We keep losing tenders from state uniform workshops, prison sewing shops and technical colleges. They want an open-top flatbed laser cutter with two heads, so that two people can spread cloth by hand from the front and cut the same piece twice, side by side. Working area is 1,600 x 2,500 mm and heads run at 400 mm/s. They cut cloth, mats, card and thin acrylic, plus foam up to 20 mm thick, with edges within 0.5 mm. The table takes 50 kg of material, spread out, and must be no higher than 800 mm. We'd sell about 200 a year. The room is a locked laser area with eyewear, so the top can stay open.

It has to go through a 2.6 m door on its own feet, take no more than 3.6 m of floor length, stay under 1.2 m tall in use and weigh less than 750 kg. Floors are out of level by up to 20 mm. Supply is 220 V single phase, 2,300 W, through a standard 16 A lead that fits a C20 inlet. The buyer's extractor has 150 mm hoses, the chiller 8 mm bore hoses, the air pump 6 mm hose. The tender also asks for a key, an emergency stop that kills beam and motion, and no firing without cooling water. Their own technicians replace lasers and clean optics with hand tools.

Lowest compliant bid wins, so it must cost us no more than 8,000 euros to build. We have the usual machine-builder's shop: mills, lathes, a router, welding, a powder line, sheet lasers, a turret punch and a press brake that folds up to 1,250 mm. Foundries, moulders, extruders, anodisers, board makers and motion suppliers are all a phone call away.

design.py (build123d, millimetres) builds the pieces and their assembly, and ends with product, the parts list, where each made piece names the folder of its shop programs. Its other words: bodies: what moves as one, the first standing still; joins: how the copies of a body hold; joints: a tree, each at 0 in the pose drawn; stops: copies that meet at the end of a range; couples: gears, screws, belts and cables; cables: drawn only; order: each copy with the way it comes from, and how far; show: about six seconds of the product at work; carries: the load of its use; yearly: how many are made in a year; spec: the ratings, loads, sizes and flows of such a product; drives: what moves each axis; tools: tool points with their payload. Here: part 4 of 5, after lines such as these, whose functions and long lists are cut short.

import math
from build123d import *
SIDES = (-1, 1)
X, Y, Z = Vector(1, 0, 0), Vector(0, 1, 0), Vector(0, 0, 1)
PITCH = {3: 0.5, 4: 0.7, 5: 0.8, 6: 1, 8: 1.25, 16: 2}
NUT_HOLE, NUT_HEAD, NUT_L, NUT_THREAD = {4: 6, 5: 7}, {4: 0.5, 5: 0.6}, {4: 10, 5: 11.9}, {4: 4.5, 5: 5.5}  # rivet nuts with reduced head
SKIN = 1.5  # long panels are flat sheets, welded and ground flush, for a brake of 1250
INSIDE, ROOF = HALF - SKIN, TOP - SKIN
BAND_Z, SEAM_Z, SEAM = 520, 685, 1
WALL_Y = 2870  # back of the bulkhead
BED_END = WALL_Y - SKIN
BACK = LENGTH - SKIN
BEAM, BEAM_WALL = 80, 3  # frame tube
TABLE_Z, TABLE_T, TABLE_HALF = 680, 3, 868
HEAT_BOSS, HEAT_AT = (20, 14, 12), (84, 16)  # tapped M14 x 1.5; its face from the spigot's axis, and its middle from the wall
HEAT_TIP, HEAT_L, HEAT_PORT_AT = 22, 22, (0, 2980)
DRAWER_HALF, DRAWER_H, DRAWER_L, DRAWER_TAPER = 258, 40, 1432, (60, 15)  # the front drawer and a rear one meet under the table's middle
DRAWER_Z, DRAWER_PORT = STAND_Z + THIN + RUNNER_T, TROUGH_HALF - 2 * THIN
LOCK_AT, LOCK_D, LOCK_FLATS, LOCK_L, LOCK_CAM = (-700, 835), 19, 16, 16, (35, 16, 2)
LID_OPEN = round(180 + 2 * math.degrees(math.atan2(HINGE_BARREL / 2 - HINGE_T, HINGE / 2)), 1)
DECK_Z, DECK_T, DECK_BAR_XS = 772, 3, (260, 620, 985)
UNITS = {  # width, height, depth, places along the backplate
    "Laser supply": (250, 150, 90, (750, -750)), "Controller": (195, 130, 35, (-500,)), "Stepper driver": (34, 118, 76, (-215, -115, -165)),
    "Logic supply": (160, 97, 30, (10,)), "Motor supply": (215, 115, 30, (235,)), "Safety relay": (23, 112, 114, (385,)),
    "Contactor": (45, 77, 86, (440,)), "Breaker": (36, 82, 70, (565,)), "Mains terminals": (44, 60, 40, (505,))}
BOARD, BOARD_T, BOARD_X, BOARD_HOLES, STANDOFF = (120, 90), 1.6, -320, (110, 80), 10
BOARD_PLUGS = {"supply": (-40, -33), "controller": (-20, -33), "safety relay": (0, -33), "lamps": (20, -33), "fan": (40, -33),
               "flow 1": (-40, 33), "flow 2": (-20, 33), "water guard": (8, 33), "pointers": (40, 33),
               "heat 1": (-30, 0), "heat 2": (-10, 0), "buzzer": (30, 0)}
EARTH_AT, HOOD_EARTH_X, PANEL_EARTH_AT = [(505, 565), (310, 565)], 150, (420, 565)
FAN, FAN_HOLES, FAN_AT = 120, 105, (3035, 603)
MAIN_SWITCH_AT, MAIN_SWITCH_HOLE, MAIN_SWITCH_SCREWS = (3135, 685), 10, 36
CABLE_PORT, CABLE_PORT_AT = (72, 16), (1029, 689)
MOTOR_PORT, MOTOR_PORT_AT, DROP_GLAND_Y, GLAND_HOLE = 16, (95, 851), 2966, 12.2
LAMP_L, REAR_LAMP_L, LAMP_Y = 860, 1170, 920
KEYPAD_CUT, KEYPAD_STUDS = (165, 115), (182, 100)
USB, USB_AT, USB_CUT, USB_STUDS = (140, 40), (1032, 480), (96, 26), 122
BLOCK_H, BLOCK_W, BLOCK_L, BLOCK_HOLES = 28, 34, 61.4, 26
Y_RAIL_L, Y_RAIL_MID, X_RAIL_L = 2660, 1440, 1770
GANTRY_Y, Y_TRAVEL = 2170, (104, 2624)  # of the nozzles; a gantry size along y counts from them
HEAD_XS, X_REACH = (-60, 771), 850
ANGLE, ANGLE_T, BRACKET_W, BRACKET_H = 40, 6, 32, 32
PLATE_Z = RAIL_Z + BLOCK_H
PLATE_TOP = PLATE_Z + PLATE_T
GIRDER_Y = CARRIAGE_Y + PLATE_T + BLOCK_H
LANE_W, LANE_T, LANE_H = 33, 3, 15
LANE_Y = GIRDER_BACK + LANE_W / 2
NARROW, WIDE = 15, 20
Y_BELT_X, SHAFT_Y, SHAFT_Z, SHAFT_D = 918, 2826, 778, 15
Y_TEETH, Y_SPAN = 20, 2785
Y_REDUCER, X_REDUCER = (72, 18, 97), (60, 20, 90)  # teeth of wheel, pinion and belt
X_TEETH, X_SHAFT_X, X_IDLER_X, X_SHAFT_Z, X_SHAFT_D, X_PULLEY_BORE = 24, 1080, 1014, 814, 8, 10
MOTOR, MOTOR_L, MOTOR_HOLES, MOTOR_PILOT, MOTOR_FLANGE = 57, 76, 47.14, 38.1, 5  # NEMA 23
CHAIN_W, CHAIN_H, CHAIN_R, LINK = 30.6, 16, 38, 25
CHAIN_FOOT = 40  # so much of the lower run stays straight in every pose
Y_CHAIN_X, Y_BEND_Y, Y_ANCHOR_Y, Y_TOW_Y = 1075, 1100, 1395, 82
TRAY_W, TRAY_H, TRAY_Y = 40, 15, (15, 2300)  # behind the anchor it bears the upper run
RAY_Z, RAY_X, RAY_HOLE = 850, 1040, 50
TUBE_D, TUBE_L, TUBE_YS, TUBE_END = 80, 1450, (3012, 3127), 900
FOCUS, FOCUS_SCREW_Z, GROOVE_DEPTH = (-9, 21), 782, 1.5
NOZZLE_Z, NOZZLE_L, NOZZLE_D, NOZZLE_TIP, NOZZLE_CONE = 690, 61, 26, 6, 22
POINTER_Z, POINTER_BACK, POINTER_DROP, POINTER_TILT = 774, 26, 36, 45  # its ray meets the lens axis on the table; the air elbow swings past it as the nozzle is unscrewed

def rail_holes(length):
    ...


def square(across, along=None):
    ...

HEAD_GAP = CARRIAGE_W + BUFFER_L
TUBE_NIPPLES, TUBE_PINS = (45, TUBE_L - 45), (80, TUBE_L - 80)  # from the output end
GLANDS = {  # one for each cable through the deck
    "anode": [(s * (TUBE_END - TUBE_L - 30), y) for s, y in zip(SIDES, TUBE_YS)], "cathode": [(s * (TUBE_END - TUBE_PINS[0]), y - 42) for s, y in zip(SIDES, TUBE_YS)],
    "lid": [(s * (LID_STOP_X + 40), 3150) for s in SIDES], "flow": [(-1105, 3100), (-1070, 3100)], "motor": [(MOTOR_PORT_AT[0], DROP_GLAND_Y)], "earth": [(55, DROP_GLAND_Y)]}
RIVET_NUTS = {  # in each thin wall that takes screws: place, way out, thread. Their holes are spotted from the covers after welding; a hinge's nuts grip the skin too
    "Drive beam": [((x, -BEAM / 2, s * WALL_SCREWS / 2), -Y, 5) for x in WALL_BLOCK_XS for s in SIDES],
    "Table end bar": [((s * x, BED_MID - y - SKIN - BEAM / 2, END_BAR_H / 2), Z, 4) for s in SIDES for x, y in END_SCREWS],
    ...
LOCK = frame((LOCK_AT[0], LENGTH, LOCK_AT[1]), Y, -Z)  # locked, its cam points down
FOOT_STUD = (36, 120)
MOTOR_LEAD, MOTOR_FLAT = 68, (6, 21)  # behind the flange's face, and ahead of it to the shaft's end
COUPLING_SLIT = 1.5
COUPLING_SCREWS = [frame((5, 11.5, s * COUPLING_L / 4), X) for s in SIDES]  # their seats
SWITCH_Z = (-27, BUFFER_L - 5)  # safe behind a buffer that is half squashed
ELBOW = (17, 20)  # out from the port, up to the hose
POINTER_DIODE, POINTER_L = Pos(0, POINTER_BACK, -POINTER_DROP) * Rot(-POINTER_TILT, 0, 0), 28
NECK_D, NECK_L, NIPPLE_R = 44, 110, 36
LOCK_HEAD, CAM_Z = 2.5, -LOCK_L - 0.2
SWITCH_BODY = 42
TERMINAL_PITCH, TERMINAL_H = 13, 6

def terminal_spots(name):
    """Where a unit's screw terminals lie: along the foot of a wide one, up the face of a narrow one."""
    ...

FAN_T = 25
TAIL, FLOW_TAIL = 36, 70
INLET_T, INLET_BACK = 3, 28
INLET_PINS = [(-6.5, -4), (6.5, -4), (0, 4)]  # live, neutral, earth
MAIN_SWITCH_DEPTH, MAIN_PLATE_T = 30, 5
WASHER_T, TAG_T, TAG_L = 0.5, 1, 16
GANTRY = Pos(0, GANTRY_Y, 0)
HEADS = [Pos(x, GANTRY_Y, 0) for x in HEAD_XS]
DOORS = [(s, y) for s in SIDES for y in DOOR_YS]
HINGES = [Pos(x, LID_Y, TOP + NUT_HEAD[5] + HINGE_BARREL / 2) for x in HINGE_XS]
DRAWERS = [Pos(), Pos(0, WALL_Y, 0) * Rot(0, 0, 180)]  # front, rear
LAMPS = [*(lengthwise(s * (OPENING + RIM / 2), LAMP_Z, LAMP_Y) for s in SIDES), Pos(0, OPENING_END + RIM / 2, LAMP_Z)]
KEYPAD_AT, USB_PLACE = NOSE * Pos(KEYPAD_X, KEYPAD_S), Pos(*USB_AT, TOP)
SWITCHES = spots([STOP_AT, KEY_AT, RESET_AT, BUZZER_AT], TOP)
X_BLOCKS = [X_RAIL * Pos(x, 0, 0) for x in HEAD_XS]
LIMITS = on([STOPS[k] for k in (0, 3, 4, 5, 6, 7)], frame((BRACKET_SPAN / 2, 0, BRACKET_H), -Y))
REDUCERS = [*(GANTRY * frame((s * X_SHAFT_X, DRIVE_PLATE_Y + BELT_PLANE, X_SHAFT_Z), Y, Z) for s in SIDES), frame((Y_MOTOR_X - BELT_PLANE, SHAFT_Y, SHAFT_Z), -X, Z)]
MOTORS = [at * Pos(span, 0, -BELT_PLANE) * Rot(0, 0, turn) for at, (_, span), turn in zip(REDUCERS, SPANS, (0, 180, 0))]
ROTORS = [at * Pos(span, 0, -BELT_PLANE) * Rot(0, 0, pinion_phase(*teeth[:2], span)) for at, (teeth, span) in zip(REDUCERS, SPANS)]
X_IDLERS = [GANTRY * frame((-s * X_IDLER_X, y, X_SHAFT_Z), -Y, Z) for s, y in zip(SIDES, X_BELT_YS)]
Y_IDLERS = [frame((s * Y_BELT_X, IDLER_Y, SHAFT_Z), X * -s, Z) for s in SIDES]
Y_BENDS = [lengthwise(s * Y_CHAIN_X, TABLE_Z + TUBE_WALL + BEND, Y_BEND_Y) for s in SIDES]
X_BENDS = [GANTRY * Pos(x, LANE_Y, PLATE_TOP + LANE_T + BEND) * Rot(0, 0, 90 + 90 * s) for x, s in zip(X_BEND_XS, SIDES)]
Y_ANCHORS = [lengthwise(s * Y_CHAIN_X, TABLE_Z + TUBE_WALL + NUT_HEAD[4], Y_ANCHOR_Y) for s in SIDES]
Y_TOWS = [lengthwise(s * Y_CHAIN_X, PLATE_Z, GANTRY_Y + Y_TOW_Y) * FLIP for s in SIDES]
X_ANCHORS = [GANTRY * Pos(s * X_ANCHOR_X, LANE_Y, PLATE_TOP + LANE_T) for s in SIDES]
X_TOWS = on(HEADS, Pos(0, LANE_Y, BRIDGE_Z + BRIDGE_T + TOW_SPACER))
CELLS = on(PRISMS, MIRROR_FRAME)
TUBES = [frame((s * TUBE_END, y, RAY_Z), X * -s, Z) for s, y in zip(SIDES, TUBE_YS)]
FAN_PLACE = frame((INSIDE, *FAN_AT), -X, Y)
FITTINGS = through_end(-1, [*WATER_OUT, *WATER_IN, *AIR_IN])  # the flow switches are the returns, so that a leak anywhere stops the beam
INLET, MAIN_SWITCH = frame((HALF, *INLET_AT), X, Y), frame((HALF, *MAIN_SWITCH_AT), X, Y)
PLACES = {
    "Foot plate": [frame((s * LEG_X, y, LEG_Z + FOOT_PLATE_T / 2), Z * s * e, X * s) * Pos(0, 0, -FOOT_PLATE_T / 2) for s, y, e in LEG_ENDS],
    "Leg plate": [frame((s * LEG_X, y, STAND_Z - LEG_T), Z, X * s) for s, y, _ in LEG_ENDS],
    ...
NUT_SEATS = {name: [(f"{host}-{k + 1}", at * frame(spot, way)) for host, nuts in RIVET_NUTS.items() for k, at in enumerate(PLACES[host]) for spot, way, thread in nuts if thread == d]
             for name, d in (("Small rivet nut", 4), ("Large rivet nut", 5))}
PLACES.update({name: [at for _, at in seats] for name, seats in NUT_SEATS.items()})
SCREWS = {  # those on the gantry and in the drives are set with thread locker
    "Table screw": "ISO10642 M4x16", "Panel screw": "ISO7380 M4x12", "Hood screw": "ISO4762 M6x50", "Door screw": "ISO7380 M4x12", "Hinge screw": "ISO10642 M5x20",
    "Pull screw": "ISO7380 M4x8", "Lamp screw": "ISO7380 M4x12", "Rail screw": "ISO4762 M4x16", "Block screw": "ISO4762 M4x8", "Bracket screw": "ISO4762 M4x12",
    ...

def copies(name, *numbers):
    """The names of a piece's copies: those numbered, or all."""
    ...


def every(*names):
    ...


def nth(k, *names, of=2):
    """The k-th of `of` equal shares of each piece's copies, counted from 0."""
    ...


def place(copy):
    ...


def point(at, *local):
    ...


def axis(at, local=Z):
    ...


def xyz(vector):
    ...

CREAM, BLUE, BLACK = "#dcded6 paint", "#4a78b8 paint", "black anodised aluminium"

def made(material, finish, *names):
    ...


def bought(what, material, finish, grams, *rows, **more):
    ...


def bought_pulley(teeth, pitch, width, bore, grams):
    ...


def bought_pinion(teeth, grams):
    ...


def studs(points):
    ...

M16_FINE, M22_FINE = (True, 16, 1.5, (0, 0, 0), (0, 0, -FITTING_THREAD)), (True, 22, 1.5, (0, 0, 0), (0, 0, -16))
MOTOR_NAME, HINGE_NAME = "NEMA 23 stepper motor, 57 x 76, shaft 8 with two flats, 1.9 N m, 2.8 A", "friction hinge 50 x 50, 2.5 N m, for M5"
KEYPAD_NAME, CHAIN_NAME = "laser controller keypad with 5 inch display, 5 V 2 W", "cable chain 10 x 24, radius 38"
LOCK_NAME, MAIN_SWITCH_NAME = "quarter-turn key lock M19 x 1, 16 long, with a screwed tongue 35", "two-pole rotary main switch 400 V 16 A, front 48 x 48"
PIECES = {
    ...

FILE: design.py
    **made("alloy steel 42CrMo4", "zinc steel", "Jack shaft"),
    **made("brass C360", "brass", "Mirror cap"),
    **made("stainless steel 304", "stainless steel", "Mirror spring"),
    **made("acetal (POM)", "black plastic", "Tube saddle"),
    **made("FR4", "green", "Interface board"),
    **{name: {"bought": size} for name, size in SCREWS.items()},
    **{name: {"bought": size} for name, size in {"Foot nut": "ISO4035 M16", "Inlet nut": "ISO4032 M3", "Limit switch nut": "ISO4035 M8x1", "Fitting nut": "ISO4035 M16x1.5",
                                                 "Y idler washer": "ISO7089 M8", "Lens ring": "ORING 17x1.5", "Magnet": "MAGNET 3x2", "Lid magnet": "MAGNET 8x1",
                                                 "Adjuster nut": "ISO4035 M3", "Gland": "GLAND M12", "Gland nut": "ISO4035 M12x1.5", "Post dowel": "ISO2338 4x12", "Deck stud": "STUD M5x16",
                                                 "Door stud": "STUD M5x16", "Lid stop stud": "STUD M4x16", "Y tension screw": "ISO4017 M5x16", "Saddle jack": "ISO4017 M6x16"}.items()},
    **{name: {"bought": "ISO4032 M4"} for name in ("Panel nut", "Fan nut", "Lane nut", "Tow nut", "Pull nut", "Lid stop nut", "Panel bond nut")},
    **{name: bought(f"serrated flange nut M{d}, class 8, zinc plated, DIN 6923", "steel, class 8", "zinc steel", grams, (False, d, PITCH[d], (0, 0, 0), (0, 0, d)))
       for name, d, grams in (("Saddle nut", 5, 2.1), ("Deck nut", 5, 2.1), ("Idler nut", 8, 7.9), ("Y idler nut", 8, 7.9))},
    **{name: bought(f"blind rivet nut M{d}, reduced head, sheet 0.5-3, steel", "zinc steel", "zinc steel", grams, (False, d, PITCH[d], (0, 0, NUT_THREAD[d] - NUT_L[d]), (0, 0, -NUT_L[d])))
       for name, d, grams in (("Small rivet nut", 4, 1.1), ("Large rivet nut", 5, 1.6))},
    **{f"{name} bearing {ring}": bought(what, "bearing steel", "steel", grams)
       for name, what, masses in (("Shaft", "ball bearing 6202-2RS C3", (32, 13)), ("Jack", "flanged ball bearing F608-2RS C3", (10, 3))) for ring, grams in zip(("outer", "inner"), masses)},
    "Motor nut": bought("square nut DIN 557 M5", "steel, class 5", "zinc steel", 1.3, (False, 5, PITCH[5], (0, 0, 0), (0, 0, 4))),
    "Hood washer": bought("large or penny washer ISO7093 M6, 18 x 1.6, zinc steel", "zinc steel", "zinc steel", 2.8),
    "Beam cap": bought("end plug for tube 80 x 80 x 3", "LDPE", "grey plastic", 18),
    "Bar cap": bought("end plug for tube 25 x 25 x 1.5", "LDPE", "grey plastic", 3),
    "Head cap": bought("end plug for tube 40 x 40 x 2", "LDPE", "grey plastic", 6),
    "Oblong bush": bought("oblong push-in grommet 72 x 16", "rubber", "black rubber", 3),
    "Small bush": bought("push-in grommet 16", "rubber", "black rubber", 1),
    "Earth washer": bought("toothed lock washer DIN 6797 A 4.3", "spring steel", "zinc steel", 0.1),
    "Weld nut": bought("square weld nut DIN 928 M16", "mild steel S235", "steel", 38, (False, 16, 2, (0, 0, 0), (0, 0, 13))),
    "Foot": bought("levelling foot M16 x 85, base 68, 800 kg", "steel", "#6b5a24 paint", 520, (True, 16, 2, (0, 0, FOOT_STUD[1]), (0, 0, FOOT_STUD[0]))),
    "Fixed leaf": bought(HINGE_NAME, "zinc", "black paint", 71),
    "Lid leaf": bought(HINGE_NAME, "zinc", "black paint", 49),
    **{name: bought("recessed pull 82 x 40", "ABS", "#70746e plastic", 14) for name in ("Drawer pull", "Lid pull", "Door pull")},
    "Lock barrel": bought(LOCK_NAME, "zinc die-cast", "chrome", 17.6, (True, LOCK_D, 1, (0, 0, 0), (0, 0, -LOCK_L))),
    "Lock plug": bought(LOCK_NAME, "zinc die-cast", "chrome", 13, (False, 4, 0.7, (0, 0, CAM_Z), (0, 0, CAM_Z + 8))),
    "Lock cam": bought(LOCK_NAME, "zinc steel", "zinc steel", 9.5),
    "Lock nut": bought(LOCK_NAME, "zinc steel", "zinc steel", 3.2, (False, LOCK_D, 1, (0, 0, 0), (0, 0, 3))),
    "Side lamp": bought("LED strip light 860 long, 24 V 9 W", "PC", "white plastic", 190),
    "Rear lamp": bought("LED strip light 1170 long, 24 V 12 W", "PC", "white plastic", 250),
    "Keypad": bought(KEYPAD_NAME, "ABS", "#b9bcb2 plastic", 380, *studs(square(*KEYPAD_STUDS))),
    "Keypad display": bought(KEYPAD_NAME, "glass", "#bfe0fa plastic", 40),
    "USB panel": bought("panel with two USB sockets and a network socket", "ABS", "black plastic", 70, *studs([(s * USB_STUDS / 2, 0) for s in SIDES])),
    "Stop button": bought("emergency stop button 22 mm, head 40, 2 NC, 24 V 3 A", "PA6", "#7a1c1c plastic", 55, M22_FINE),
    "Key switch": bought("key switch 22 mm, 2 NO, 24 V 3 A", "PA6", "black plastic", 60, M22_FINE),
    "Reset button": bought("flush push button 22 mm, 1 NO, 24 V 3 A", "PA6", "black plastic", 35, M22_FINE),
    "Buzzer": bought("panel buzzer 22 mm, 24 V 1 W", "PA6", "black plastic", 25, M22_FINE),
    "Heat switch": bought("screw-in bimetal heat switch M14 x 1.5, opens when hot, 24 V", "brass", "brass", 35, (True, HEAT_BOSS[1], 1.5, (0, 0, 0), (0, 0, -HEAT_BOSS[2]))),
    "Switch nut": bought("panel nut M22 x 1.5", "PA6", "black plastic", 2, (False, 22, 1.5, (0, 0, 0), (0, 0, 6))),
    "Y rail": bought(f"profile rail 15, {Y_RAIL_L} long", "bearing steel", "blackened steel", 3860),
    "X rail": bought(f"profile rail 15, {X_RAIL_L} long", "bearing steel", "blackened steel", 2570),
    "Rail block": bought("profile rail carriage 15, preloaded, 11.4 kN", "bearing steel", "blackened steel", 180, *[(False, 4, 0.7, (*at, BLOCK_H), (*at, BLOCK_H - 5)) for at in square(BLOCK_HOLES)]),
    "Buffer": bought("rubber buffer 10 x 8 with M4 stud", "rubber", "black rubber", 2, (True, 4, 0.7, (0, 0, 0), (0, 0, -ANGLE_T))),
    "Limit switch": bought("magnetic proximity switch M8 x 1, reed changeover, 2.5 mT, 24 V 0.2 A", "brass", "nickel", 12, (True, 8, 1, (0, 0, SWITCH_Z[0]), (0, 0, SWITCH_Z[1]))),
    "Motor": bought(MOTOR_NAME, "laminated steel", "black paint", 780),
    "Motor rotor": bought(MOTOR_NAME, "steel", "ground steel", 270),
    "X pinion": bought_pinion(X_REDUCER[1], 11),
    "Y pinion": bought_pinion(Y_REDUCER[1], 9),
    "X wheel": bought_pulley(X_REDUCER[0], 3, NARROW, X_SHAFT_D, 120),

    "Y wheel": bought_pulley(Y_REDUCER[0], 3, NARROW, SHAFT_D, 170),
    "X pulley": bought_pulley(X_TEETH, 3, NARROW, X_PULLEY_BORE, 20),
    "Y pulley": bought_pulley(Y_TEETH, 5, WIDE, SHAFT_D, 42),
    "X motor belt": bought("timing belt HTD 3M, 15 wide, endless, 270 long", "rubber", "black rubber", 10, flexible=True),
    "Y motor belt": bought("timing belt HTD 3M, 15 wide, endless, 291 long", "rubber", "black rubber", 11, flexible=True),
    "X belt": bought("timing belt HTD 3M, 15 wide, steel cords, 4260 long, its ends butted in the clamp", "TPU", "black rubber", 130, flexible=True),
    "Y belt": bought("timing belt HTD 5M, 20 wide, steel cords, 5670 long, its ends butted in the clamp", "TPU", "black rubber", 460, flexible=True),
    "X idler": bought("idler pulley HTD 3M, 24 teeth, with two ball bearings, bore 8", "aluminium 6061", "aluminium", 9),
    "X idler race": bought("idler pulley HTD 3M, 24 teeth, with two ball bearings, bore 8", "bearing steel", "steel", 18),
    "Y idler": bought("idler pulley HTD 5M, 20 teeth, with two ball bearings, bore 8", "aluminium 6061", "aluminium", 30),
    "Y idler race": bought("idler pulley HTD 5M, 20 teeth, with two ball bearings, bore 8", "bearing steel", "steel", 28),
    "Shaft ring": bought("support ring 15 x 20 x 3", "steel", "steel", 3),
    "Long idler spacer": bought("spacer sleeve 8.2 x 14 x 27", "steel", "zinc steel", 21),
    "Short idler spacer": bought("spacer sleeve 8.2 x 14 x 9", "steel", "zinc steel", 7),
    "Tow spacer": bought("aluminium spacer 4.3 x 8 x 30", "aluminium 6061", "aluminium", 3),
    "Coupling": bought("rigid clamp coupling 15 x 15, 34 x 40, 20 N m", "brass", "brass", 215,
                       *[(False, 5, PITCH[5], point(at, 0, 0, -5 - COUPLING_SLIT / 2), point(at, 0, 0, -17)) for at in COUPLING_SCREWS]),
    "Chain bend": bought(CHAIN_NAME, "PA6", "black plastic", 45),
    "Chain end": bought("end bracket for " + CHAIN_NAME, "PA6", "black plastic", 6),
    "Focus screw": bought("knurled thumb screw M4 x 16", "brass", "brass", 9, (True, 4, 0.7, (0, 0, 0), (0, 0, -16))),
    "Adjuster": bought("knurled thumb screw M3 x 30", "brass", "brass", 4, (True, 3, 0.5, (0, 0, 0), (0, 0, -30))),
    "Lens": bought("zinc selenide lens 20, focal length 50.8", "glass", "#e8b030 plastic", 3.7),
    "Mirror": bought("molybdenum laser mirror 25 x 3", "molybdenum", "chrome", 15),
    "Air elbow": bought("push-in swivel elbow M5 with thread sealant, hose 6", "brass", "nickel", 7, (True, 5, 0.8, (0, 0, 0), (0, 0, -4))),
    "Pointer": bought("red pointer diode 5 V 5 mW on a tab", "aluminium", BLACK, 9),
    "Laser tube": bought("sealed CO2 laser tube 100 W, 80 x 1450, 28 mA, water cooled", "glass", "clear", 3600),
    "Anode boot": bought("silicone anode cap for a laser tube, 20 x 35, 40 kV", "silicone rubber", "#c0281e rubber", 12),
    "Tube strap": bought("rubber saddle clip 20 x 2 for an 80 mm laser tube", "rubber", "black rubber", 9, flexible=True),
    "Laser supply": bought("CO2 laser power supply 220 V 900 W, 28 kV 30 mA, with enable input", "aluminium", "aluminium", 2900),
    "Controller": bought("motion controller for two lasers and four axes, with stop input, 24 V 20 W", "steel", "dark grey paint", 750),
    "Stepper driver": bought("stepper driver 20 to 50 V, 4.2 A", "aluminium", "black paint", 280),
    "Logic supply": bought("enclosed power supply 24 V 150 W", "aluminium", "aluminium", 480),
    "Motor supply": bought("enclosed power supply 48 V 350 W", "aluminium", "aluminium", 760),
    "Safety relay": bought("two-channel safety relay 24 V, monitored manual reset, four contacts", "PA6", "yellow plastic", 190),
    "Contactor": bought("contactor 230 V 18 A, coil 24 V, with mirror contact", "PA6", "dark grey plastic", 480),
    "Breaker": bought("two-pole circuit breaker with residual-current trip (RCBO), 230 V 16 A, 30 mA", "PA6", "white plastic", 230),
    "Mains terminals": bought("covered terminal block 230 V 32 A", "PA6", "grey plastic", 70),
    "Earth tag": bought("ring terminal M4, 2.5 mm2", "copper", "tin", 1),
    "Standoff": bought("hexagon standoff M3 x 10, male and female", "brass", "brass", 2, (True, 3, 0.5, (0, 0, 0), (0, 0, -6)), (False, 3, 0.5, (0, 0, STANDOFF), (0, 0, STANDOFF - 7))),
    "Fan": bought("fan 120 x 25, 24 V 4 W", "PBT-GF30", "black plastic", 130),
    "Flow switch": bought("water flow switch 2 L/min, 24 V, bulkhead M16 x 1.5, hose 8", "brass", "brass", 85, M16_FINE),
    "Hose union": bought("bulkhead hose union M16 x 1.5, hose 8", "brass", "brass", 45, M16_FINE),
    "Air union": bought("bulkhead push-in union M16 x 1.5, hose 6", "brass", "nickel", 35, M16_FINE),
    "Mains inlet": bought("IEC appliance inlet C20, 16 A, screwed", "PA6", "black plastic", 22),
    "Main switch": bought(MAIN_SWITCH_NAME, "PA6", "black plastic", 56, *[(False, 4, 0.7, (*at, 0), (*at, -12)) for at in square(MAIN_SWITCH_SCREWS)]),
    "Main knob": bought(MAIN_SWITCH_NAME, "ABS", "grey plastic", 17),
}

# ---- What moves as one ----


def head_body(k):
    return [*nth(k, "Carriage", "Bridge", "Bridge screw", "Barrel holder", "Holder screw", "Focus screw", "Pointer", "Pointer screw", "X jaw", "X pressure plate", "X clamp screw", "X tow screw", "Tow spacer", "Tow nut"),
            *nth(4 + k, "Rail block", "Block screw", *OPTICS, of=6), *copies("Chain end", 7 + k), *copies("Magnet", 3 + k), *HEAD_BUFFERS[k]]


def nuts_in(*hosts):
    return [copy for name, seats in NUT_SEATS.items() for copy, (host, _) in zip(copies(name), seats) if host.rpartition("-")[0] in hosts]


HEAD_BUFFERS = (["Buffer-9"], [])
DRAWER_NAMES = ("drawer", "rear drawer")
OPTICS = ("Mirror block", "Mirror block screw", "Mirror spring", "Mirror cell", "Mirror", "Mirror cap", "Adjuster", "Adjuster nut")
Y_RAIL_SCREWS = 2 * len(rail_holes(Y_RAIL_L))
BODIES = {
    "frame": ["Bed beam-1"],
    "gantry": [*every("Girder", "Girder screw", "Left end plate", "Right end plate", "X rail", "Cheek", "Cheek screw", "Drive plate", "Drive plate screw", "Jack bearing outer", "X motor belt", "X belt",
                      "X idler race", "Long idler spacer", "Short idler spacer", "X idler screw", "Idler nut", "X tension screw", "Y jaw", "Y pressure plate", "Y clamp screw", "Y tow screw",
                      "Lane screw", "Lane nut", "Post screw", "Post dowel"),
               *copies("Rail screw")[Y_RAIL_SCREWS:], *copies("Rail block")[:4], *copies("Block screw")[:16], *copies("Motor", 1, 2), *copies("Motor screw")[:8], *copies("Motor nut")[:8],
               *copies("Stop bracket", 5, 6), *copies("Bracket screw")[8:], *copies("Buffer", 5, 6), *copies("Limit switch", 3, 4), *copies("Limit switch nut", 3, 4),
               *copies("Chain end", 3, 4, 5, 6), *copies("Magnet", 1, 2), *nth(1, "Mirror post"), *nth(1, *OPTICS, of=3)],
    **{f"head {k + 1}": head_body(k) for k in range(2)},
    **{f"barrel {k + 1}": nth(k, "Lens barrel", "Nozzle", "Lens", "Lens ring", "Air elbow") for k in range(2)},
    **{f"X{k + 1} shaft": [*nth(k, "Jack shaft", "Jack bearing inner", "X wheel", "X pulley"), *copies("Pulley screw", 1 + k, 3 + k)] for k in range(2)},
    **{f"X{k + 1} rotor": [*copies("Motor rotor", k + 1), *copies("X pinion", k + 1), *nth(k, "Pinion screw", of=3)] for k in range(2)},
    **{f"X{k + 1} idler": copies("X idler", k + 1) for k in range(2)},
    "Y shaft": [*every("Centre stub", "End stub", "Cross shaft", "Coupling", "Coupling screw", "Shaft bearing inner", "Shaft ring", "Y wheel", "Y pulley"), *copies("Pulley screw", 5, 6, 7)],
    "Y rotor": ["Motor rotor-3", "Y pinion-1", *nth(2, "Pinion screw", of=3)],
    "left idler": ["Y idler-1"],
    "right idler": ["Y idler-2"],
    **{name: copies("Chain bend", k + 1) for k, name in enumerate(("left chain", "right chain", "X1 chain", "X2 chain"))},
    "lid": [*every("Left lid", "Right lid", "Lid bar", "Lid leaf", "Lid pull", "Lid magnet", "Lock barrel", "Lock nut"), *nth(1, "Hinge screw", "Bar cap", "Bond screw"), *nuts_in("Lid bar"),
            *nth(1, "Pull screw", "Pull nut", of=4), "Earth washer-4", "Earth tag-4"],
    "lock": every("Lock plug", "Lock cam", "Cam screw"),
    **{name: [*nth(k, "Drawer pan", "Drawer back", "Drawer front", "Drawer pull"), *nth(k, "Pull screw", "Pull nut", of=8)] for k, name in enumerate(DRAWER_NAMES)},
}


def joined(how, ones, others):
    """Each of the first copies with the one of the others that its share of the list falls on."""
    return [[one, others[k * len(others) // len(ones)], how] for k, one in enumerate(ones)]


def welded(one, other):
    return joined("weld", *(copies(v) if isinstance(v, str) else v for v in (one, other)))


DOOR_SILLS, DOOR_HEADS, TOPS = every("Left door sill", "Right door sill"), every("Left door head", "Right door head"), every("Left top", "Right top")
END_PLATES = every("Left end plate", "Right end plate")
JOINS = [
    # MIG fillet welds on tubes; sheets are stitch welded from inside, and their corners are ground flush; the lid is TIG welded
    *welded("Weld nut", "Foot plate"), *welded("Leg shell", "Foot plate"), *welded("Leg side", "Leg shell"), *welded("Leg plate", "Leg shell"),
    *welded(copies("Leg plate", 1, 3, 2, 4), "Stand beam"), *welded("Post", "Stand beam"), *welded("Post", "Bed beam"), *welded(copies("Post", 1, 4), ["Cross beam-1"]),
    *welded("Bed beam", "Bulkhead"), *welded("Stand beam", "Bulkhead"), *welded(copies("Leg shell", 3, 4), ["Cross beam-2"]), *welded("Bed beam", "Drive beam"), *welded("Rail pad", "Bed beam"),
    *welded(copies("Trough", 1, 3), ["Trough-2"]), *welded(["Trough-3"], "Bulkhead"), *welded("Runner", copies("Trough", 1, 3)), *welded("Trough cap", ["Trough-1"]),
    *welded("Funnel front", ["Cross beam-1"]), *welded("Funnel front", "Trough cap"), *welded("Funnel sheet", "Funnel front"), *welded("Funnel sheet", "Bulkhead"), *welded("Spigot", "Bulkhead"), *welded("Heat boss", "Spigot"),
    *welded("Funnel sheet", "Table side bar"), *welded("Housing wall", "Drive beam"), *welded("Housing wall", every("Water end", "Mains end")),
    *(weld for sheet in copies("Funnel sheet") for weld in welded("Trough", [sheet])),  # stitched from below along the trough's whole rim and sealed, so that the suction can't lift the sheets
    *welded("Table side bar", "Bed beam"), *welded("Table end bar", ["Table side bar-1"]), *welded("Table end bar", ["Table side bar-2"]), *welded("Table end bar", "Table centre bar"),
    *welded("Table rib", "Table side bar"), *welded("Table rib", "Table centre bar"), *welded("Ledge", ["Cross beam-1"]), *welded("Ledge", "Bulkhead"), *welded("Gap bar", "Ledge"),
    *welded("Front gap bar", ["Cross beam-1"]), *welded("Front skirt", ["Cross beam-1"]), *welded("Side skirt", "Ledge"), *welded(nth(0, "Side floor"), "Gap bar"),
    *welded(nth(1, "Side floor"), "Bed beam"), *welded("Side band", nth(0, "Side floor")), *welded("Side band", nth(1, "Side floor")), *welded("Side band", "Front band"),
    *welded("Sill", "Bed beam"), *welded("Hood pad", nth(1, "Side floor")), *welded("Chain tray", nth(1, "Side floor")), *welded("Bay floor", "Bulkhead"),
    *welded("Backplate", "Bay floor"), *welded("Backplate", "Drive beam"), *welded(every("Water end", "Mains end"), "Bay floor"), *welded(["Bay bar-1"], "Bay floor"),
    *welded("Tube deck", "Drive beam"), *welded(["Bay bar-2"], "Tube deck"), *welded("Deck kerb", "Tube deck"),
    *(weld for other in ("Drive beam-1", "Bay bar-2", "Tube deck-1") for weld in welded(every("Deck bar", "Water end", "Mains end"), [other])),
    *welded(TOPS, "Rear top"), *welded("Rim rail", TOPS), *welded("Nose rail", TOPS), *welded("Nose post", TOPS), *welded("Rim rail", "Rear rim"), *welded(DOOR_HEADS, TOPS),
    *welded("Mullion", DOOR_HEADS), *welded("Mullion", DOOR_SILLS), *welded(DOOR_SILLS, TOPS), *welded("Hood side", TOPS), *welded("Hinge bar", "Rear top"), *welded("Hood end", "Rear top"), *welded("Hood corner", "Hood end"),
    *welded("Left lid", "Right lid"), *welded(every("Left lid", "Right lid"), "Lid bar"),
    *welded(copies("Drawer pan", 1, 3), copies("Drawer pan", 2, 4)), *welded("Drawer back", copies("Drawer pan", 2, 4)), *welded("Drawer front", copies("Drawer pan", 1, 3)),
    *joined("press", copies("Shaft bearing outer", 1, 2), ["Reducer plate-1"]), *joined("press", copies("Shaft bearing outer")[2:], copies("Bearing block")),
    *joined("press", copies("Shaft bearing inner", 1, 2), ["Centre stub-1"]), *joined("press", copies("Shaft bearing inner")[2:], copies("End stub")),
    *joined("press", copies("Jack bearing outer"), copies("Cheek")), *joined("press", copies("Jack bearing inner"), copies("Jack shaft")),
    *joined("press", copies("Post dowel"), END_PLATES), *joined("press", every("Deck stud", "Lid stop stud"), ["Tube deck-1"]), *joined("press", copies("Door stud"), copies("Door")),
    *joined("clamp", copies("Coupling"), copies("Cross shaft")), *joined("clamp", copies("Coupling"), ["Centre stub-1", "End stub-1", "Centre stub-1", "End stub-2"]),
    *([copy, host, "crimp"] for name, seats in NUT_SEATS.items() for copy, (host, _) in zip(copies(name), seats)),
    *joined("glue", every("Magnet", "Lid magnet"), [*END_PLATES, *every("Carriage", "Left lid", "Right lid")]), *joined("glue", copies("Anode boot"), copies("Laser tube")),
    # plugs hold by their ribs and grommets by their lips, which aren't drawn
    *joined("press", copies("Beam cap", 1, 2), ["Cross beam-2"]), *joined("press", copies("Beam cap", 3, 4), copies("Bed beam")),
    *joined("press", copies("Bar cap"), every("Front gap bar", "Lid bar")), *joined("press", copies("Head cap"), DOOR_HEADS),
    *joined("press", [*copies("Oblong bush"), "Small bush-1"], ["Bulkhead-1"]), *joined("press", ["Small bush-2"], ["Bay floor-1"]),
    *joined("clamp", copies("Tube strap"), copies("Laser tube")),
]


def joint(name, kind, base, at, way, moves=None, **more):
    return {"name": name, "type": kind, "on": base, "moves": moves or name, "at": xyz(at), "axis": xyz(way), **more}


Y_RANGE = [y - GANTRY_Y for y in Y_TRAVEL]
X_RANGES = [[-X_REACH - HEAD_XS[0], X_REACH - HEAD_GAP - HEAD_XS[0]], [HEAD_GAP - X_REACH - HEAD_XS[1], X_REACH - HEAD_XS[1]]]
JOINTS = [
    joint("Y", "slide", "frame", (0, GANTRY_Y + GIRDER_Y, PLATE_Z), Y, "gantry", range=Y_RANGE),
    joint("X1", "slide", "gantry", X_BLOCKS[0].position, X, "head 1", range=X_RANGES[0], after={"X2": X_RANGES[1][1]}),
    joint("X2", "slide", "gantry", X_BLOCKS[1].position, X, "head 2", range=X_RANGES[1], after={"X1": X_RANGES[0][0]}),
    *(joint(f"focus {k}", "slide", f"head {k}", point(HEADS[k - 1], 0, 0, FOCUS_SCREW_Z), Z, f"barrel {k}", range=FOCUS, holds_by=[f"Focus screw-{k}", f"Lens barrel-{k}"]) for k in (1, 2)),
    *(joint(f"X{k + 1} {part}", "hinge", "gantry", at[k].position, Y) for k in range(2) for part, at in (("shaft", REDUCERS), ("rotor", ROTORS), ("idler", X_IDLERS))),
    *(joint(name, "hinge", "frame", at.position, X) for name, at in (("Y shaft", REDUCERS[2]), ("Y rotor", ROTORS[2]), ("left idler", Y_IDLERS[0]), ("right idler", Y_IDLERS[1]))),
    *(joint(name, "slide", "frame", at.position, Y, lifts_off=True) for name, at in zip(("left chain", "right chain"), Y_BENDS)),
    *(joint(name, "slide", "gantry", at.position, X, lifts_off=True) for name, at in zip(("X1 chain", "X2 chain"), X_BENDS)),
    # its weight presses the lid onto a stop both shut and open; between them its 6.7 N m are borne by five hinges of 2.5
    joint("lid", "hinge", "frame", HINGES[1].position, X, range=[0, LID_OPEN], holds_by=["Fixed leaf-2", "Lid leaf-2"], after={"lock": 90}),
    joint("lock", "hinge", "lid", LOCK.position, Y, range=[0, 90], holds_by=["Lock barrel-1", "Lock plug-1"]),
    *(joint(name, "slide", "frame", point(at, 0, 0, DRAWER_Z + DRAWER_H / 2), axis(at, -Y), range=[0, DRAWER_L], comes_out=True) for name, at in zip(DRAWER_NAMES, DRAWERS)),
]
Y_TURN, X_TURN = 360 / (Y_TEETH * 5), 360 / (X_TEETH * 3)  # degrees of a pulley to the millimetre
COUPLES = [
    *({"follows": "Y shaft", "drive": "Y", "ratio": Y_TURN, "between": [f"Y jaw-{k}", f"Y pulley-{k}"], "belt": f"Y belt-{k}"} for k in (1, 2)),
    {"follows": "Y rotor", "drive": "Y shaft", "ratio": Y_REDUCER[0] / Y_REDUCER[1], "between": ["Y pinion-1", "Y wheel-1"], "belt": "Y motor belt-1"},
    *({"follows": name, "drive": "Y shaft", "ratio": 1, "between": [f"Y idler-{k}", f"Y pulley-{k}"], "belt": f"Y belt-{k}"} for k, name in ((1, "left idler"), (2, "right idler"))),
    *({"follows": f"X{k} shaft", "drive": f"X{k}", "ratio": X_TURN, "between": [f"X jaw-{k}", f"X pulley-{k}"], "belt": f"X belt-{k}"} for k in (1, 2)),
    *({"follows": f"X{k} rotor", "drive": f"X{k} shaft", "ratio": X_REDUCER[0] / X_REDUCER[1], "between": [f"X pinion-{k}", f"X wheel-{k}"], "belt": f"X motor belt-{k}"} for k in (1, 2)),
    *({"follows": f"X{k} idler", "drive": f"X{k} shaft", "ratio": 1, "between": [f"X idler-{k}", f"X pulley-{k}"], "belt": f"X belt-{k}"} for k in (1, 2)),
    *({"follows": f"{name} chain", "drive": drive, "ratio": 0.5, "cable": True} for name, drive in (("left", "Y"), ("right", "Y"), ("X1", "X1"), ("X2", "X2"))),
]

# ---- Cables and hoses ----
# A way is a list of corners: body, place and, where it isn't four diameters, the bend's radius
# Ties, plugs and hose clips aren't drawn

MAINS, SIGNAL, LEAD, WIRE, FLEX = (7, "black rubber"), (4, "grey plastic"), (6, "black rubber"), (3, "black rubber"), (4, "white rubber")  # sheathed, two cores or more
AIR, WATER, HIGH_VOLTAGE, EARTH = (6, "black plastic"), (12, "#dfe6e8 plastic"), (5, "#c0281e plastic"), (3.5, "#86b020 plastic")
FLOOR_Z, ROOF_Z, UNDER_DECK_Z, DROP_Y = TABLE_Z + 6, ROOF - 6, DECK_Z - 45, BED_END - 30
HOSE_R, HOSE_Y = 3 * WATER[0], sum(TUBE_YS) / 2  # hoses run along the deck between the tubes
CHAIN_SLOTS = {"motor": -3.1, "air": 3.1, "switch": -9, "pointer": 9}  # across a chain


def cable(kind, way):
    d, finish = kind
    legs = [(b[1] - a[1]).normalized() for a, b in zip(way, way[1:])]
    through = []
    for (body, at, *radius), into, out in zip(way, legs[:1] + legs, legs + legs[-1:]):
        cut = (radius or [4 * d])[0] * math.tan(math.acos(min(1, into.dot(out))) / 2)
        for spot, heading in ((at - into * cut, into), (at + out * cut, out)):
            if not through or (spot - Vector(through[-1][1])).length > 1:
                through.append([body, xyz(spot), xyz(heading)])
    return {"d": d, "finish": finish, "through": through}


def fixed(*corners, body="frame", origin=Pos()):
    return [(body, point(origin, *corner)) for corner in corners]


def terminal(copy, k):
    name = copy.rpartition("-")[0]
    return fixed((*terminal_spots(name)[k], UNITS[name][2] + TERMINAL_H), origin=place(copy))


def plug(name, shift=0):
    x, y = BOARD_PLUGS[name]
    return fixed((x + shift, y, BOARD_T), origin=place("Interface board-1"))


def through_bay(start, end, k):
    """Joins two ways by the k-th lane on the floor of the rear bay; near neighbours are linked directly."""
    a, b = start[-1][1], end[-1][1]
    y, z = 3056 + 8 * (k % 13), BAND_Z + SKIN + 4 + 7 * (k // 13)
    if abs(a.X - b.X) < 120:
        return [*start, *fixed((a.X, y, a.Z), (b.X, y, b.Z)), *end[::-1]]
    drop = lambda at: fixed((at.X, y, at.Z), (at.X, y, z)) if at.Y < y - 25 else fixed((at.X, y, z))
    return [*start, *drop(a), *drop(b)[::-1], *end[::-1]]


def to_port(s, lane, y, z):
    """Down onto the floor of a side housing, and back through the bulkhead."""
    x = s * (CABLE_PORT_AT[0] - 29 + 6 * lane)
    return fixed((x, y, z), (x, y, FLOOR_Z), (x, WALL_Y + BEAM, FLOOR_Z))


def under_roof(s, lane, y, z):
    """From a place in the hood to its roof, along which the cables are tied."""
    x = to_port(s, lane, y, z)[0][1].X
    return [*fixed((x, y, z), (x, y + 120, ROOF_Z)), *to_port(s, lane, DROP_Y, ROOF_Z)]


def round_bend(body, at, slot):
    """From a chain's upper run to its lower one."""
    return [(body, point(at, -CHAIN_R, slot, z), CHAIN_R) for z in (CHAIN_R, -CHAIN_R)] + fixed((CHAIN_FOOT, slot, -CHAIN_R), body=body, origin=at)


def y_chain(k, slot, y, z):
    """From behind the gantry, down and forward through a Y chain, and from its anchor to the bay."""
    s, off = SIDES[k], CHAIN_SLOTS[slot]
    x, upper = s * Y_CHAIN_X - off, PLATE_Z - CHAIN_H / 2
    lower, lane, over = upper - 2 * CHAIN_R, x - s * 31, TABLE_Z + TRAY_H + 6
    return [*fixed((x - s * 60, y, z), (x - s * 60, y, upper), (x, y, upper), (x, Y_TOW_Y - LINK / 2, upper), body="gantry", origin=GANTRY), *round_bend(("left chain", "right chain")[k], Y_BENDS[k], off),
            *fixed((x, Y_ANCHOR_Y - LINK / 2, lower), (x, Y_ANCHOR_Y + 30, lower), (x, Y_ANCHOR_Y + 70, over), (lane, Y_ANCHOR_Y + 150, over), (lane, Y_ANCHOR_Y + 210, FLOOR_Z),
                   (lane, WALL_Y + BEAM, FLOOR_Z))]


def x_chain(k, slot, y):
    """From a head's tow bracket round its chain, past the anchor, and on behind the beam to the Y chain of the far side."""
    s, off = SIDES[k], CHAIN_SLOTS[slot]
    lane, lower, z = LANE_Y - s * off, PLATE_TOP + LANE_T + CHAIN_H / 2, 816
    return [*fixed((s * LINK / 2, lane, lower + 2 * CHAIN_R), body=f"head {k + 1}", origin=HEADS[k]), *round_bend(f"X{k + 1} chain", X_BENDS[k], off),
            *fixed((s * 4, lane, lower), (-s * 22, lane, z - 6), (-s * 70, y, z), body="gantry", origin=GANTRY), *y_chain(1 - k, slot, y, z)]


def head_way(k, slot, *corners, start):
    """From a part on a head, up on its inner side and back to the tow bracket."""
    s, top = SIDES[k], PLATE_TOP + LANE_T + CHAIN_H / 2 + 2 * CHAIN_R
    x, y, _ = corners[-1]
    way = [*corners, (x, y, top), (x, LANE_Y - s * CHAIN_SLOTS[slot], top)]
    return [*start, *fixed(*[(-s * u, v, w) for u, v, w in way], body=f"head {k + 1}", origin=HEADS[k])]


def air_way(k):
    socket = point(place(f"Air elbow-{k + 1}"), ELBOW[1], 0, ELBOW[0])
    out = NOZZLE_D / 2 + ELBOW[0]
    return [*head_way(k, "air", (out, 0, 756), (out + 12, 0, 790), start=fixed(socket, body=f"barrel {k + 1}")), *x_chain(k, "air", 166)]


def pointer_way(k):
    start = fixed(*[(0, 0, POINTER_L / 2 + out) for out in (0, 18)], body=f"head {k + 1}", origin=PLACES["Pointer"][k] * POINTER_DIODE)
    return [*head_way(k, "pointer", (44, 62, POINTER_Z - 6), (44, 38, POINTER_Z - 6), start=start), *x_chain(k, "pointer", 158)]


def motor_way(k):
    s, outlet = SIDES[k], point(MOTORS[k], 0, MOTOR / 2 + 4, -MOTOR_LEAD)
    chain = y_chain(k, "motor", 176, outlet.Z)
    return [*fixed(outlet, (chain[0][1].X, outlet.Y, outlet.Z), body="gantry"), *chain]


def tail(k):
    return point(LIMITS[k], 0, 0, SWITCH_Z[0])


def x_switch_way(k):
    s, at, over = SIDES[k], tail(2 + k), 858
    return [*fixed(at, (at.X + s * 20, at.Y, at.Z), (at.X + s * 20, at.Y, over), (at.X + s * 20, GANTRY_Y + 186, over), body="gantry"), *y_chain(k, "switch", 186, over)]


def y_switch_way(k):
    at = tail(k)
    y = at.Y + 20 * SIDES[k]
    return [*fixed(at, (at.X, y, at.Z)), *to_port(SIDES[k], 5, y, at.Z)]


def lamp_way(k):
    at = point(LAMPS[k], (LAMP_L if k < 2 else -REAR_LAMP_L) / 2, 0, -18)
    if k < 2:
        return [*fixed(at, at + Y * 30), *under_roof(SIDES[k], 3, at.Y + 30, at.Z)]
    return [*fixed(at), *under_roof(-1, 2, at.Y, at.Z)]


def panel_way(at, lane):
    z = 936
    return [*fixed(at, (at.X, at.Y, z)), *under_roof(1, lane, 560, z)]


def through_deck(name, k, z):
    """From a height over a gland, down through it."""
    return fixed(*[(*GLANDS[name][k], height) for height in (z, UNDER_DECK_Z)])


def lid_switch_way(k):
    at = tail(4 + k)
    return [*fixed(at, at - Y * 14, at - Y * 14 + Z * 26), *through_deck("lid", k, at.Z + 26)]


def flow_switch_way(k):
    at = point(FITTINGS[k], 0, 0, -32) - Z * 7
    return [*fixed(at, at - Z * 23), *through_deck("flow", k, at.Z - 23)]


def hose(*corners):
    return [("frame", Vector(corner), HOSE_R) for corner in corners]


def water_in(k):
    at, end = point(TUBES[k], -NIPPLE_R, 0, TUBE_NIPPLES[1]), point(FITTINGS[2 + k], 0, 0, -TAIL)
    x, low = at.X - 55, at.Z - HOSE_R
    along = [(x, HOSE_Y, low), (x, HOSE_Y, RAY_Z), (-680, HOSE_Y, RAY_Z)] if k == 0 else [(x, HOSE_Y + 15, low), (-930, HOSE_Y + 15, low)]
    return hose(at, (at.X, at.Y, low), *along, end + X * 100, end)


def water_out(k):
    at, end = point(TUBES[k], NIPPLE_R, 0, TUBE_NIPPLES[0]), point(FITTINGS[k], 0, 0, -FLOW_TAIL)
    x, high = at.X - 85, at.Z + HOSE_R
    along = [(x, end.Y, high)] if k == 0 else [(x, HOSE_Y, high), (x - 90, HOSE_Y, end.Z), (-700, HOSE_Y, end.Z)]
    return hose(at, (at.X, at.Y, high), *along, end + X * 60, end)


def cathode_way(k):
    at = point(TUBES[k], NIPPLE_R, 0, TUBE_PINS[0])
    return [*fixed(at, at + Z * 20), *through_deck("cathode", k, at.Z + 20)]


def anode_way(k):
    at, end, y = point(TUBES[k], NIPPLE_R, 0, TUBE_PINS[1]), terminal(f"Laser supply-{k + 1}", -1 if k == 0 else 0)[0][1], 3030
    return [*fixed(at, at + Z * 50), *through_deck("anode", k, at.Z + 50), *fixed((end.X, y, UNDER_DECK_Z), (end.X, y, end.Z), end)]


def heat_way(k):
    """From a heat switch, back between the exhaust hoses and up through the floor of the rear bay."""
    at, x, y = point(place(f"Heat switch-{k + 1}"), 0, 0, HEAT_L), HEAT_PORT_AT[0] + 4 * SIDES[k], HEAT_PORT_AT[1]
    return fixed(at, (x, at.Y, at.Z), (x, y, at.Z), (x, y, BAND_Z + 60))


def air_union(k):
    at = point(FITTINGS[4 + k], 0, 0, -24)
    return fixed(at, at + X * (70 + 12 * k))


def tag(k, out=TAG_L):
    """The barrel of an earth tag, and a place in line with it."""
    return fixed(*[(TAG_L + u, 0, 2) for u in (0, out)], origin=place(f"Earth tag-{k}"))


def inlet_tab(x, y, out):
    return fixed(*[(x, y, -INLET_BACK - u) for u in (0, out)], origin=INLET)


def switch_terminal(y, out):
    return fixed(*[(0, y, -MAIN_SWITCH_DEPTH - u) for u in (0, out)], origin=place("Main switch-1"))


def bond(start, end, y=None, z=None):
    """An earth wire between two ways, which it leaves for a depth and a height where these are given."""
    across = fixed(*[(at.X, y or at.Y, z or at.Z) for _, at in (start[-1], end[-1])]) if y or z else []
    return cable(EARTH, [*start, *across, *end[::-1]])


def chain_runs(bend, body, towed, tow, anchor):
    way, base = axis(bend, X), "frame" if towed == "gantry" else "gantry"
    for slot in (s * CHAIN_W / 4 for s in SIDES):
        for end, x, z, on_body in ((tow, 0, CHAIN_R, towed), (anchor, CHAIN_FOOT, -CHAIN_R, base)):
            start = point(bend, x, slot, z)
            yield cable((CHAIN_W / 2, "black plastic"), [(body, start), (on_body, start + way * ((end.position - start).dot(way) - LINK / 2))])


BREAKER, TERMINALS, CONTACTOR, RELAY, CONTROLLER = (f"{name}-1" for name in ("Breaker", "Mains terminals", "Contactor", "Safety relay", "Controller"))
DRIVERS, SUPPLIES = copies("Stepper driver"), copies("Laser supply")
Y_OUTLET, FAN_LEAD = point(MOTORS[2], 0, MOTOR / 2 + 4, -MOTOR_LEAD), point(FAN_PLACE, FAN / 2, 0, FAN_T / 2)
STOP_FOOT, KEY_FOOT, RESET_FOOT, BUZZER_FOOT = (point(at, 0, 0, -SWITCH_BODY) for at in SWITCHES)
WIRING = [
    (MAINS, terminal(BREAKER, 0), terminal(TERMINALS, 1)), (MAINS, terminal(TERMINALS, 2), terminal("Logic supply-1", 0)), (MAINS, terminal(TERMINALS, 3), terminal(CONTACTOR, 5)),
    (MAINS, terminal(CONTACTOR, 0), terminal("Motor supply-1", 0)), *((MAINS, terminal(CONTACTOR, 1 + k), terminal(SUPPLIES[k], 4)) for k in range(2)),
    *((LEAD, terminal("Motor supply-1", 10 + k), terminal(driver, 0)) for k, driver in enumerate(DRIVERS)),
    (LEAD, terminal("Logic supply-1", 8), plug("supply")), (SIGNAL, plug("controller"), terminal(CONTROLLER, 0)), (SIGNAL, plug("water guard"), terminal(CONTROLLER, 1)),
    (SIGNAL, plug("safety relay"), terminal(RELAY, 0)), (SIGNAL, terminal(RELAY, 6), terminal(CONTACTOR, 4)),
    *((SIGNAL, terminal(CONTROLLER, 2 + k), terminal(driver, 7)) for k, driver in enumerate(DRIVERS)),
    *((SIGNAL, terminal(CONTROLLER, 5 + k), terminal(SUPPLIES[k], 8)) for k in range(2)),
    (WIRE, fixed(FAN_LEAD, FAN_LEAD + Y * 20, FAN_LEAD + Y * 20 - X * 40), plug("fan")),
    *((WIRE, flow_switch_way(k), plug(f"flow {k + 1}")) for k in range(2)), *((WIRE, lid_switch_way(k), terminal(RELAY, 2 + 3 * k)) for k in range(2)),
    (SIGNAL, panel_way(STOP_FOOT - X * 5, 2), terminal(RELAY, 3)), (SIGNAL, panel_way(RESET_FOOT, 4), terminal(RELAY, 4)),
    (SIGNAL, terminal(RELAY, 1), terminal(CONTROLLER, 12)), *((WIRE, terminal(RELAY, 7), terminal(supply, 10)) for supply in SUPPLIES),
    (LEAD, panel_way(point(KEYPAD_AT, 0, 0, -22), 0), terminal(CONTROLLER, 7)), (LEAD, panel_way(point(USB_PLACE, 0, 0, -20), 1), terminal(CONTROLLER, 8)),
    *((FLEX, lamp_way(k), plug("lamps", 3 * k - 3)) for k in range(3)),
    *((WIRE, y_switch_way(k), terminal(CONTROLLER, 9)) for k in range(2)), *((WIRE, x_switch_way(k), terminal(CONTROLLER, 10 + k)) for k in range(2)),
    *((LEAD, motor_way(k), terminal(DRIVERS[k], 3)) for k in range(2)),
    (LEAD, [*fixed(Y_OUTLET), *through_deck("motor", 0, Y_OUTLET.Z)], terminal(DRIVERS[2], 3)),
    *((WIRE, pointer_way(k), plug("pointers", 2 * s)) for k, s in enumerate(SIDES)), *((AIR, air_way(k), air_union(k)) for k in range(2)),
    *((WIRE, cathode_way(k), terminal(SUPPLIES[k], 12)) for k in range(2)),
    (MAINS, switch_terminal(11, 90), terminal(BREAKER, 2)),
    (WIRE, panel_way(BUZZER_FOOT, 9.8), plug("buzzer")), *((WIRE, heat_way(k), plug(f"heat {k + 1}")) for k in range(2)),
]
EARTH_BAR, HOOD_BOND_X = terminal(TERMINALS, 0)[0][1], GLANDS["earth"][0][0]
CABLES = [
    *(cable(kind, through_bay(start, end, k)) for k, (kind, start, end) in enumerate(WIRING)),
    cable(MAINS, inlet_tab(0, INLET_PINS[0][1], 36) + switch_terminal(-11, 33)[::-1]),
    bond(inlet_tab(*INLET_PINS[2], 60), tag(6), BACK - 40, EARTH_AT[0][1]), bond(tag(1), fixed(EARTH_BAR), EARTH_BAR.Y + 26), bond(tag(7, 40), tag(5, 38)),
    bond(tag(2), [*tag(3, HOOD_EARTH_X - TAG_L - HOOD_BOND_X), *fixed((HOOD_BOND_X, DROP_GLAND_Y, 900))], DROP_GLAND_Y, EARTH_AT[1][1]),
    bond(tag(8), [("lid", at) for _, at in tag(4)], z=930),
    cable(SIGNAL, fixed(KEY_FOOT, KEY_FOOT - Z * 18, STOP_FOOT + X * 5 - Z * 18, STOP_FOOT + X * 5)),
    *(cable(kind, way(k)) for k in range(2) for kind, way in ((WATER, water_in), (WATER, water_out), (HIGH_VOLTAGE, anode_way))),
    *(strand for k, name in enumerate(("left chain", "right chain")) for strand in chain_runs(Y_BENDS[k], name, "gantry", Y_TOWS[k], Y_ANCHORS[k])),
    *(strand for k in range(2) for strand in chain_runs(X_BENDS[k], f"X{k + 1} chain", f"head {k + 1}", X_TOWS[k], X_ANCHORS[k])),
]

# ---- Order of assembly ----

LIFT = Z * 1100


def put(names, *moves):
    """One step. The moves lead from the place outward."""
    names = copies(names) if isinstance(names, str) and names in PLACES else [names] if isinstance(names, str) else names
    if len(moves) > 1:
        return [{"put": names, "path": [xyz(move) for move in moves]}]
    return [{"put": names, **({"from": xyz(moves[0].normalized()), "travel": round(moves[0].length)} if moves else {})}]


def insert(names, length, *then):
    """Copies that go in along their own z axis, in one step for each direction."""
    ways = {}
    for copy in copies(names) if isinstance(names, str) else names:
        ways.setdefault(tuple(xyz(axis(place(copy)))), []).append(copy)
    return [step for way, same in ways.items() for step in put(same, Vector(way) * length, *then)]


def sideways(names, length, *then):
    """Pairs that come in from the left and from the right."""
    names = copies(names) if isinstance(names, str) else names
    return [*put(names[:len(names) // 2], X * -length, *then), *put(names[len(names) // 2:], X * length, *then)]


def threaded(name):
    """Open belts are threaded round their pulleys; an endless one is laid on as its wheel goes onto the shaft"""
    return [{"put": [copy], "in_place": "threaded"} for copy in copies(name)]


def group(name, *steps):
    return [{"group": name, "steps": [step for some in steps for step in some]}]


def motor_steps(k, pulley_copy):
    own = lambda name: nth(k - 1, name, of=3)
    return [*group(f"motor {k}", put(copies("Motor", k) + copies("Motor rotor", k)), insert([pulley_copy], 60), insert(own("Pinion screw"), 40)),
            *put(f"@motor {k}", axis(MOTORS[k - 1]) * -150), *insert(own("Motor nut"), 120), *insert(own("Motor screw"), 60)]


def bearing(kind, k, move):
    return put(copies(f"{kind} bearing outer", k) + copies(f"{kind} bearing inner", k), move)


def mirror_steps(k):
    own = lambda name: nth(k, name, of=6)
    return [*group(f"cell {k + 1}", put(own("Mirror cell")), insert(own("Mirror"), 40), insert(own("Mirror cap"), 40)),
            *group(f"mirror {k + 1}", put(own("Mirror block")), insert(own("Adjuster nut"), 60), insert(own("Mirror spring"), 60),
                   put(f"@cell {k + 1}", axis(CELLS[k]) * 60), insert(own("Adjuster"), 60))]


def gantry_end_steps(k):
    """Each end has its own belt's drive, and the idler of the other's."""
    own, (front, rear), spacers = lambda name: nth(k, name), nth(k, "Cheek"), nth(k, "Short idler spacer", "Long idler spacer")[::-SIDES[k]]
    return [*group(f"front cheek {k + 1}", put(front), bearing("Jack", 2 * k + 1, Y * 40)),
            *group(f"X{k + 1} drive", put(rear), bearing("Jack", 2 * k + 2, Y * -40), put(own("Jack shaft"), Y * -120), put(own("X pulley"), Y * -60), insert(copies("Pulley screw", 3 + k), 60),
                   put(own("X idler screw"), Y * 120), put(spacers[0], Y * -120), put(nth(1 - k, "X idler", "X idler race"), Y * -120), put(spacers[1], Y * -120), put(f"@front cheek {k + 1}", Y * -60),
                   insert(own("Idler nut"), 40), insert(own("X tension screw"), 40), put(own("Drive plate"), Y * 60), insert(own("Drive plate screw"), 60),
                   put(own("X wheel"), Y * 60), insert(copies("Pulley screw", 1 + k), 130), motor_steps(k + 1, f"X pinion-{k + 1}"), threaded("X motor belt")[k:k + 1]),
            *group(f"gantry end {k + 1}", put(END_PLATES[k]), insert(copies("Magnet", 1 + k), 20), insert(own("Post dowel"), 40), insert(copies("Mirror post", 3 + k), 100), insert(own("Post screw"), 60),
                   put(f"@X{k + 1} drive", Z * 200), insert(own("Cheek screw"), 60), insert(copies("Chain end", 3 + k), 60), insert(own("Y tow screw"), 60))]


def head_steps(k):
    own = lambda name: nth(k, name)
    return [*group(f"barrel {k + 1}", put(own("Nozzle")), insert(own("Lens ring"), 60), insert(own("Lens"), 60), insert(own("Lens barrel"), 60), insert(own("Air elbow"), 40)),
            *group(f"head {k + 1}", put(own("Carriage")), insert(copies("Magnet", 3 + k), 20), put(copies("Rail block", 5 + k), Y * 60), insert(nth(4 + k, "Block screw", of=6), 40), insert(HEAD_BUFFERS[k], 40),
                   put(own("Pointer"), Y * 60), insert(own("Pointer screw"), 60), put(own("Barrel holder"), Y * -80), insert(own("Holder screw"), 80),
                   put(f"@barrel {k + 1}", Z * -100), insert(own("Focus screw"), 40), put(f"@mirror {5 + k}", Y * -100), insert(nth(4 + k, "Mirror block screw", of=6), 80))]


def bridge_steps(k):
    own = lambda name: nth(k, name)
    return [*group(f"bridge {k + 1}", put(own("Bridge")), insert(own("Tow spacer"), 60), insert(copies("Chain end", 7 + k), 60), insert(own("X tow screw"), 80), insert(own("Tow nut"), 40)),
            *put(f"@bridge {k + 1}", LIFT)]


def cradle_steps(k):
    own = lambda name: nth(k, name, of=4)
    return [*group(f"cradle {k + 1}", put(own("Tube saddle")), insert(own("Saddle jack"), 40), put(own("Cradle bracket"), X * -60), insert(own("Saddle screw"), 60), insert(own("Saddle nut"), 60)),
            *put(f"@cradle {k + 1}", LIFT)]


def stand_steps(k):
    return [*group(f"stand {k + 1}", put(nth(k, "Stand bracket")), put(copies("Mirror post", k + 1), X * SIDES[k] * 60), insert(nth(k, "Stand screw"), 60)), *put(f"@stand {k + 1}", LIFT)]


def shaft_end_steps(k):
    s, (outer, inner) = SIDES[k], ((1, 2), (4, 3))[k]
    return [*group(f"outer block {k + 1}", put(copies("Bearing block", outer)), bearing("Shaft", 2 + outer, X * 60)),
            *group(f"shaft end {k + 1}", put(copies("Bearing block", inner)), bearing("Shaft", 2 + inner, X * 60), insert(nth(k, "End stub"), 150), insert(nth(k, "Y pulley"), -60),
                   insert(copies("Pulley screw", 6 + k), 60), put(f"@outer block {k + 1}", X * s * 60)),
            *put(f"@shaft end {k + 1}", X * s * 25, LIFT), *insert(nth(outer - 1, "Wall screw", of=5), 26, X * s * 60, LIFT),
            *insert(nth(inner - 1, "Wall screw", of=5), 150, LIFT)]

def pull_steps(k, pull_copy, *then):
    return [*insert([pull_copy], 100), *insert(nth(k, "Pull screw", of=8), 100), *insert(nth(k, "Pull nut", of=8), 40, *then)]


def door_steps(k):
    return [*group(f"door {k + 1}", put(f"Door-{k + 1}"), insert(nth(k, "Door stud", of=4), -40), pull_steps(4 + k, f"Door pull-{k + 1}")), *put(f"@door {k + 1}", X * DOORS[k][0] * 100)]


def drawer_steps(k):
    out, (first, second) = axis(DRAWERS[k], -Y), nth(k, "Drawer pan")
    return [*group(DRAWER_NAMES[k], put(first), put(second, out * -100), put(nth(k, "Drawer back"), out * -100), put(nth(k, "Drawer front"), out * 100), pull_steps(k, f"Drawer pull-{k + 1}", LIFT)),
            *put("@" + DRAWER_NAMES[k], out * 1800)]


WELDING = [
    *put("Foot plate"), *put("Weld nut", LIFT), *put("Leg shell", LIFT), *put("Leg side", LIFT), *put("Leg plate", LIFT), *put("Stand beam", LIFT), *put("Post", LIFT),
    *put("Cross beam-1", LIFT), *put("Bed beam", LIFT), *put("Rail pad", LIFT), *put("Bulkhead", Y * 200), *put("Cross beam-2", Y * 200), *put("Drive beam", LIFT), *put("Housing wall", LIFT), *put("Spigot", Y * 200), *insert("Heat boss", 20, Y * 200),
    *put("Trough-3", LIFT), *put("Trough-2", LIFT), *put("Trough-1", Y * -1000), *put(nth(1, "Runner"), Y * -3000), *put(nth(0, "Runner"), Y * -1300),
    *put("Trough cap", Y * -200), *put("Funnel front", LIFT), *put("Funnel sheet", LIFT),
    *put("Table side bar", LIFT), *put("Table end bar", LIFT), *put("Table centre bar", LIFT), *put("Table rib", LIFT), *put("Ledge", LIFT), *put("Gap bar", LIFT), *put("Front gap bar", Y * -200),
    *put("Front skirt", Y * -200), *sideways("Side skirt", 200), *put("Side floor-1", LIFT), *put("Side floor-2", LIFT), *put(nth(1, "Side floor"), LIFT), *put("Sill", LIFT), *put("Chain tray", LIFT),
    *put("Hood pad", LIFT), *sideways("Side band", 200), *put("Front band", Y * -200), *put("Bay floor", Y * 400), *put("Backplate", Y * 400), *put("Bay bar-1", Y * 200),
    *put("Deck bar", LIFT), *put("Bay bar-2", Y * 200), *group("deck", put("Tube deck"), insert(every("Deck stud", "Lid stop stud"), -40)), *put("@deck", LIFT), *put("Deck kerb", LIFT),
    *put("Water end", X * -200), *put("Mains end", X * 200),
]
HOOD_BARS = ("Rim rail", "Rear rim", "Hinge bar", "Left door head", "Right door head", "Left door sill", "Right door sill")
BED_BARS = [name for name in RIVET_NUTS if name not in (*HOOD_BARS, "Lid bar")]
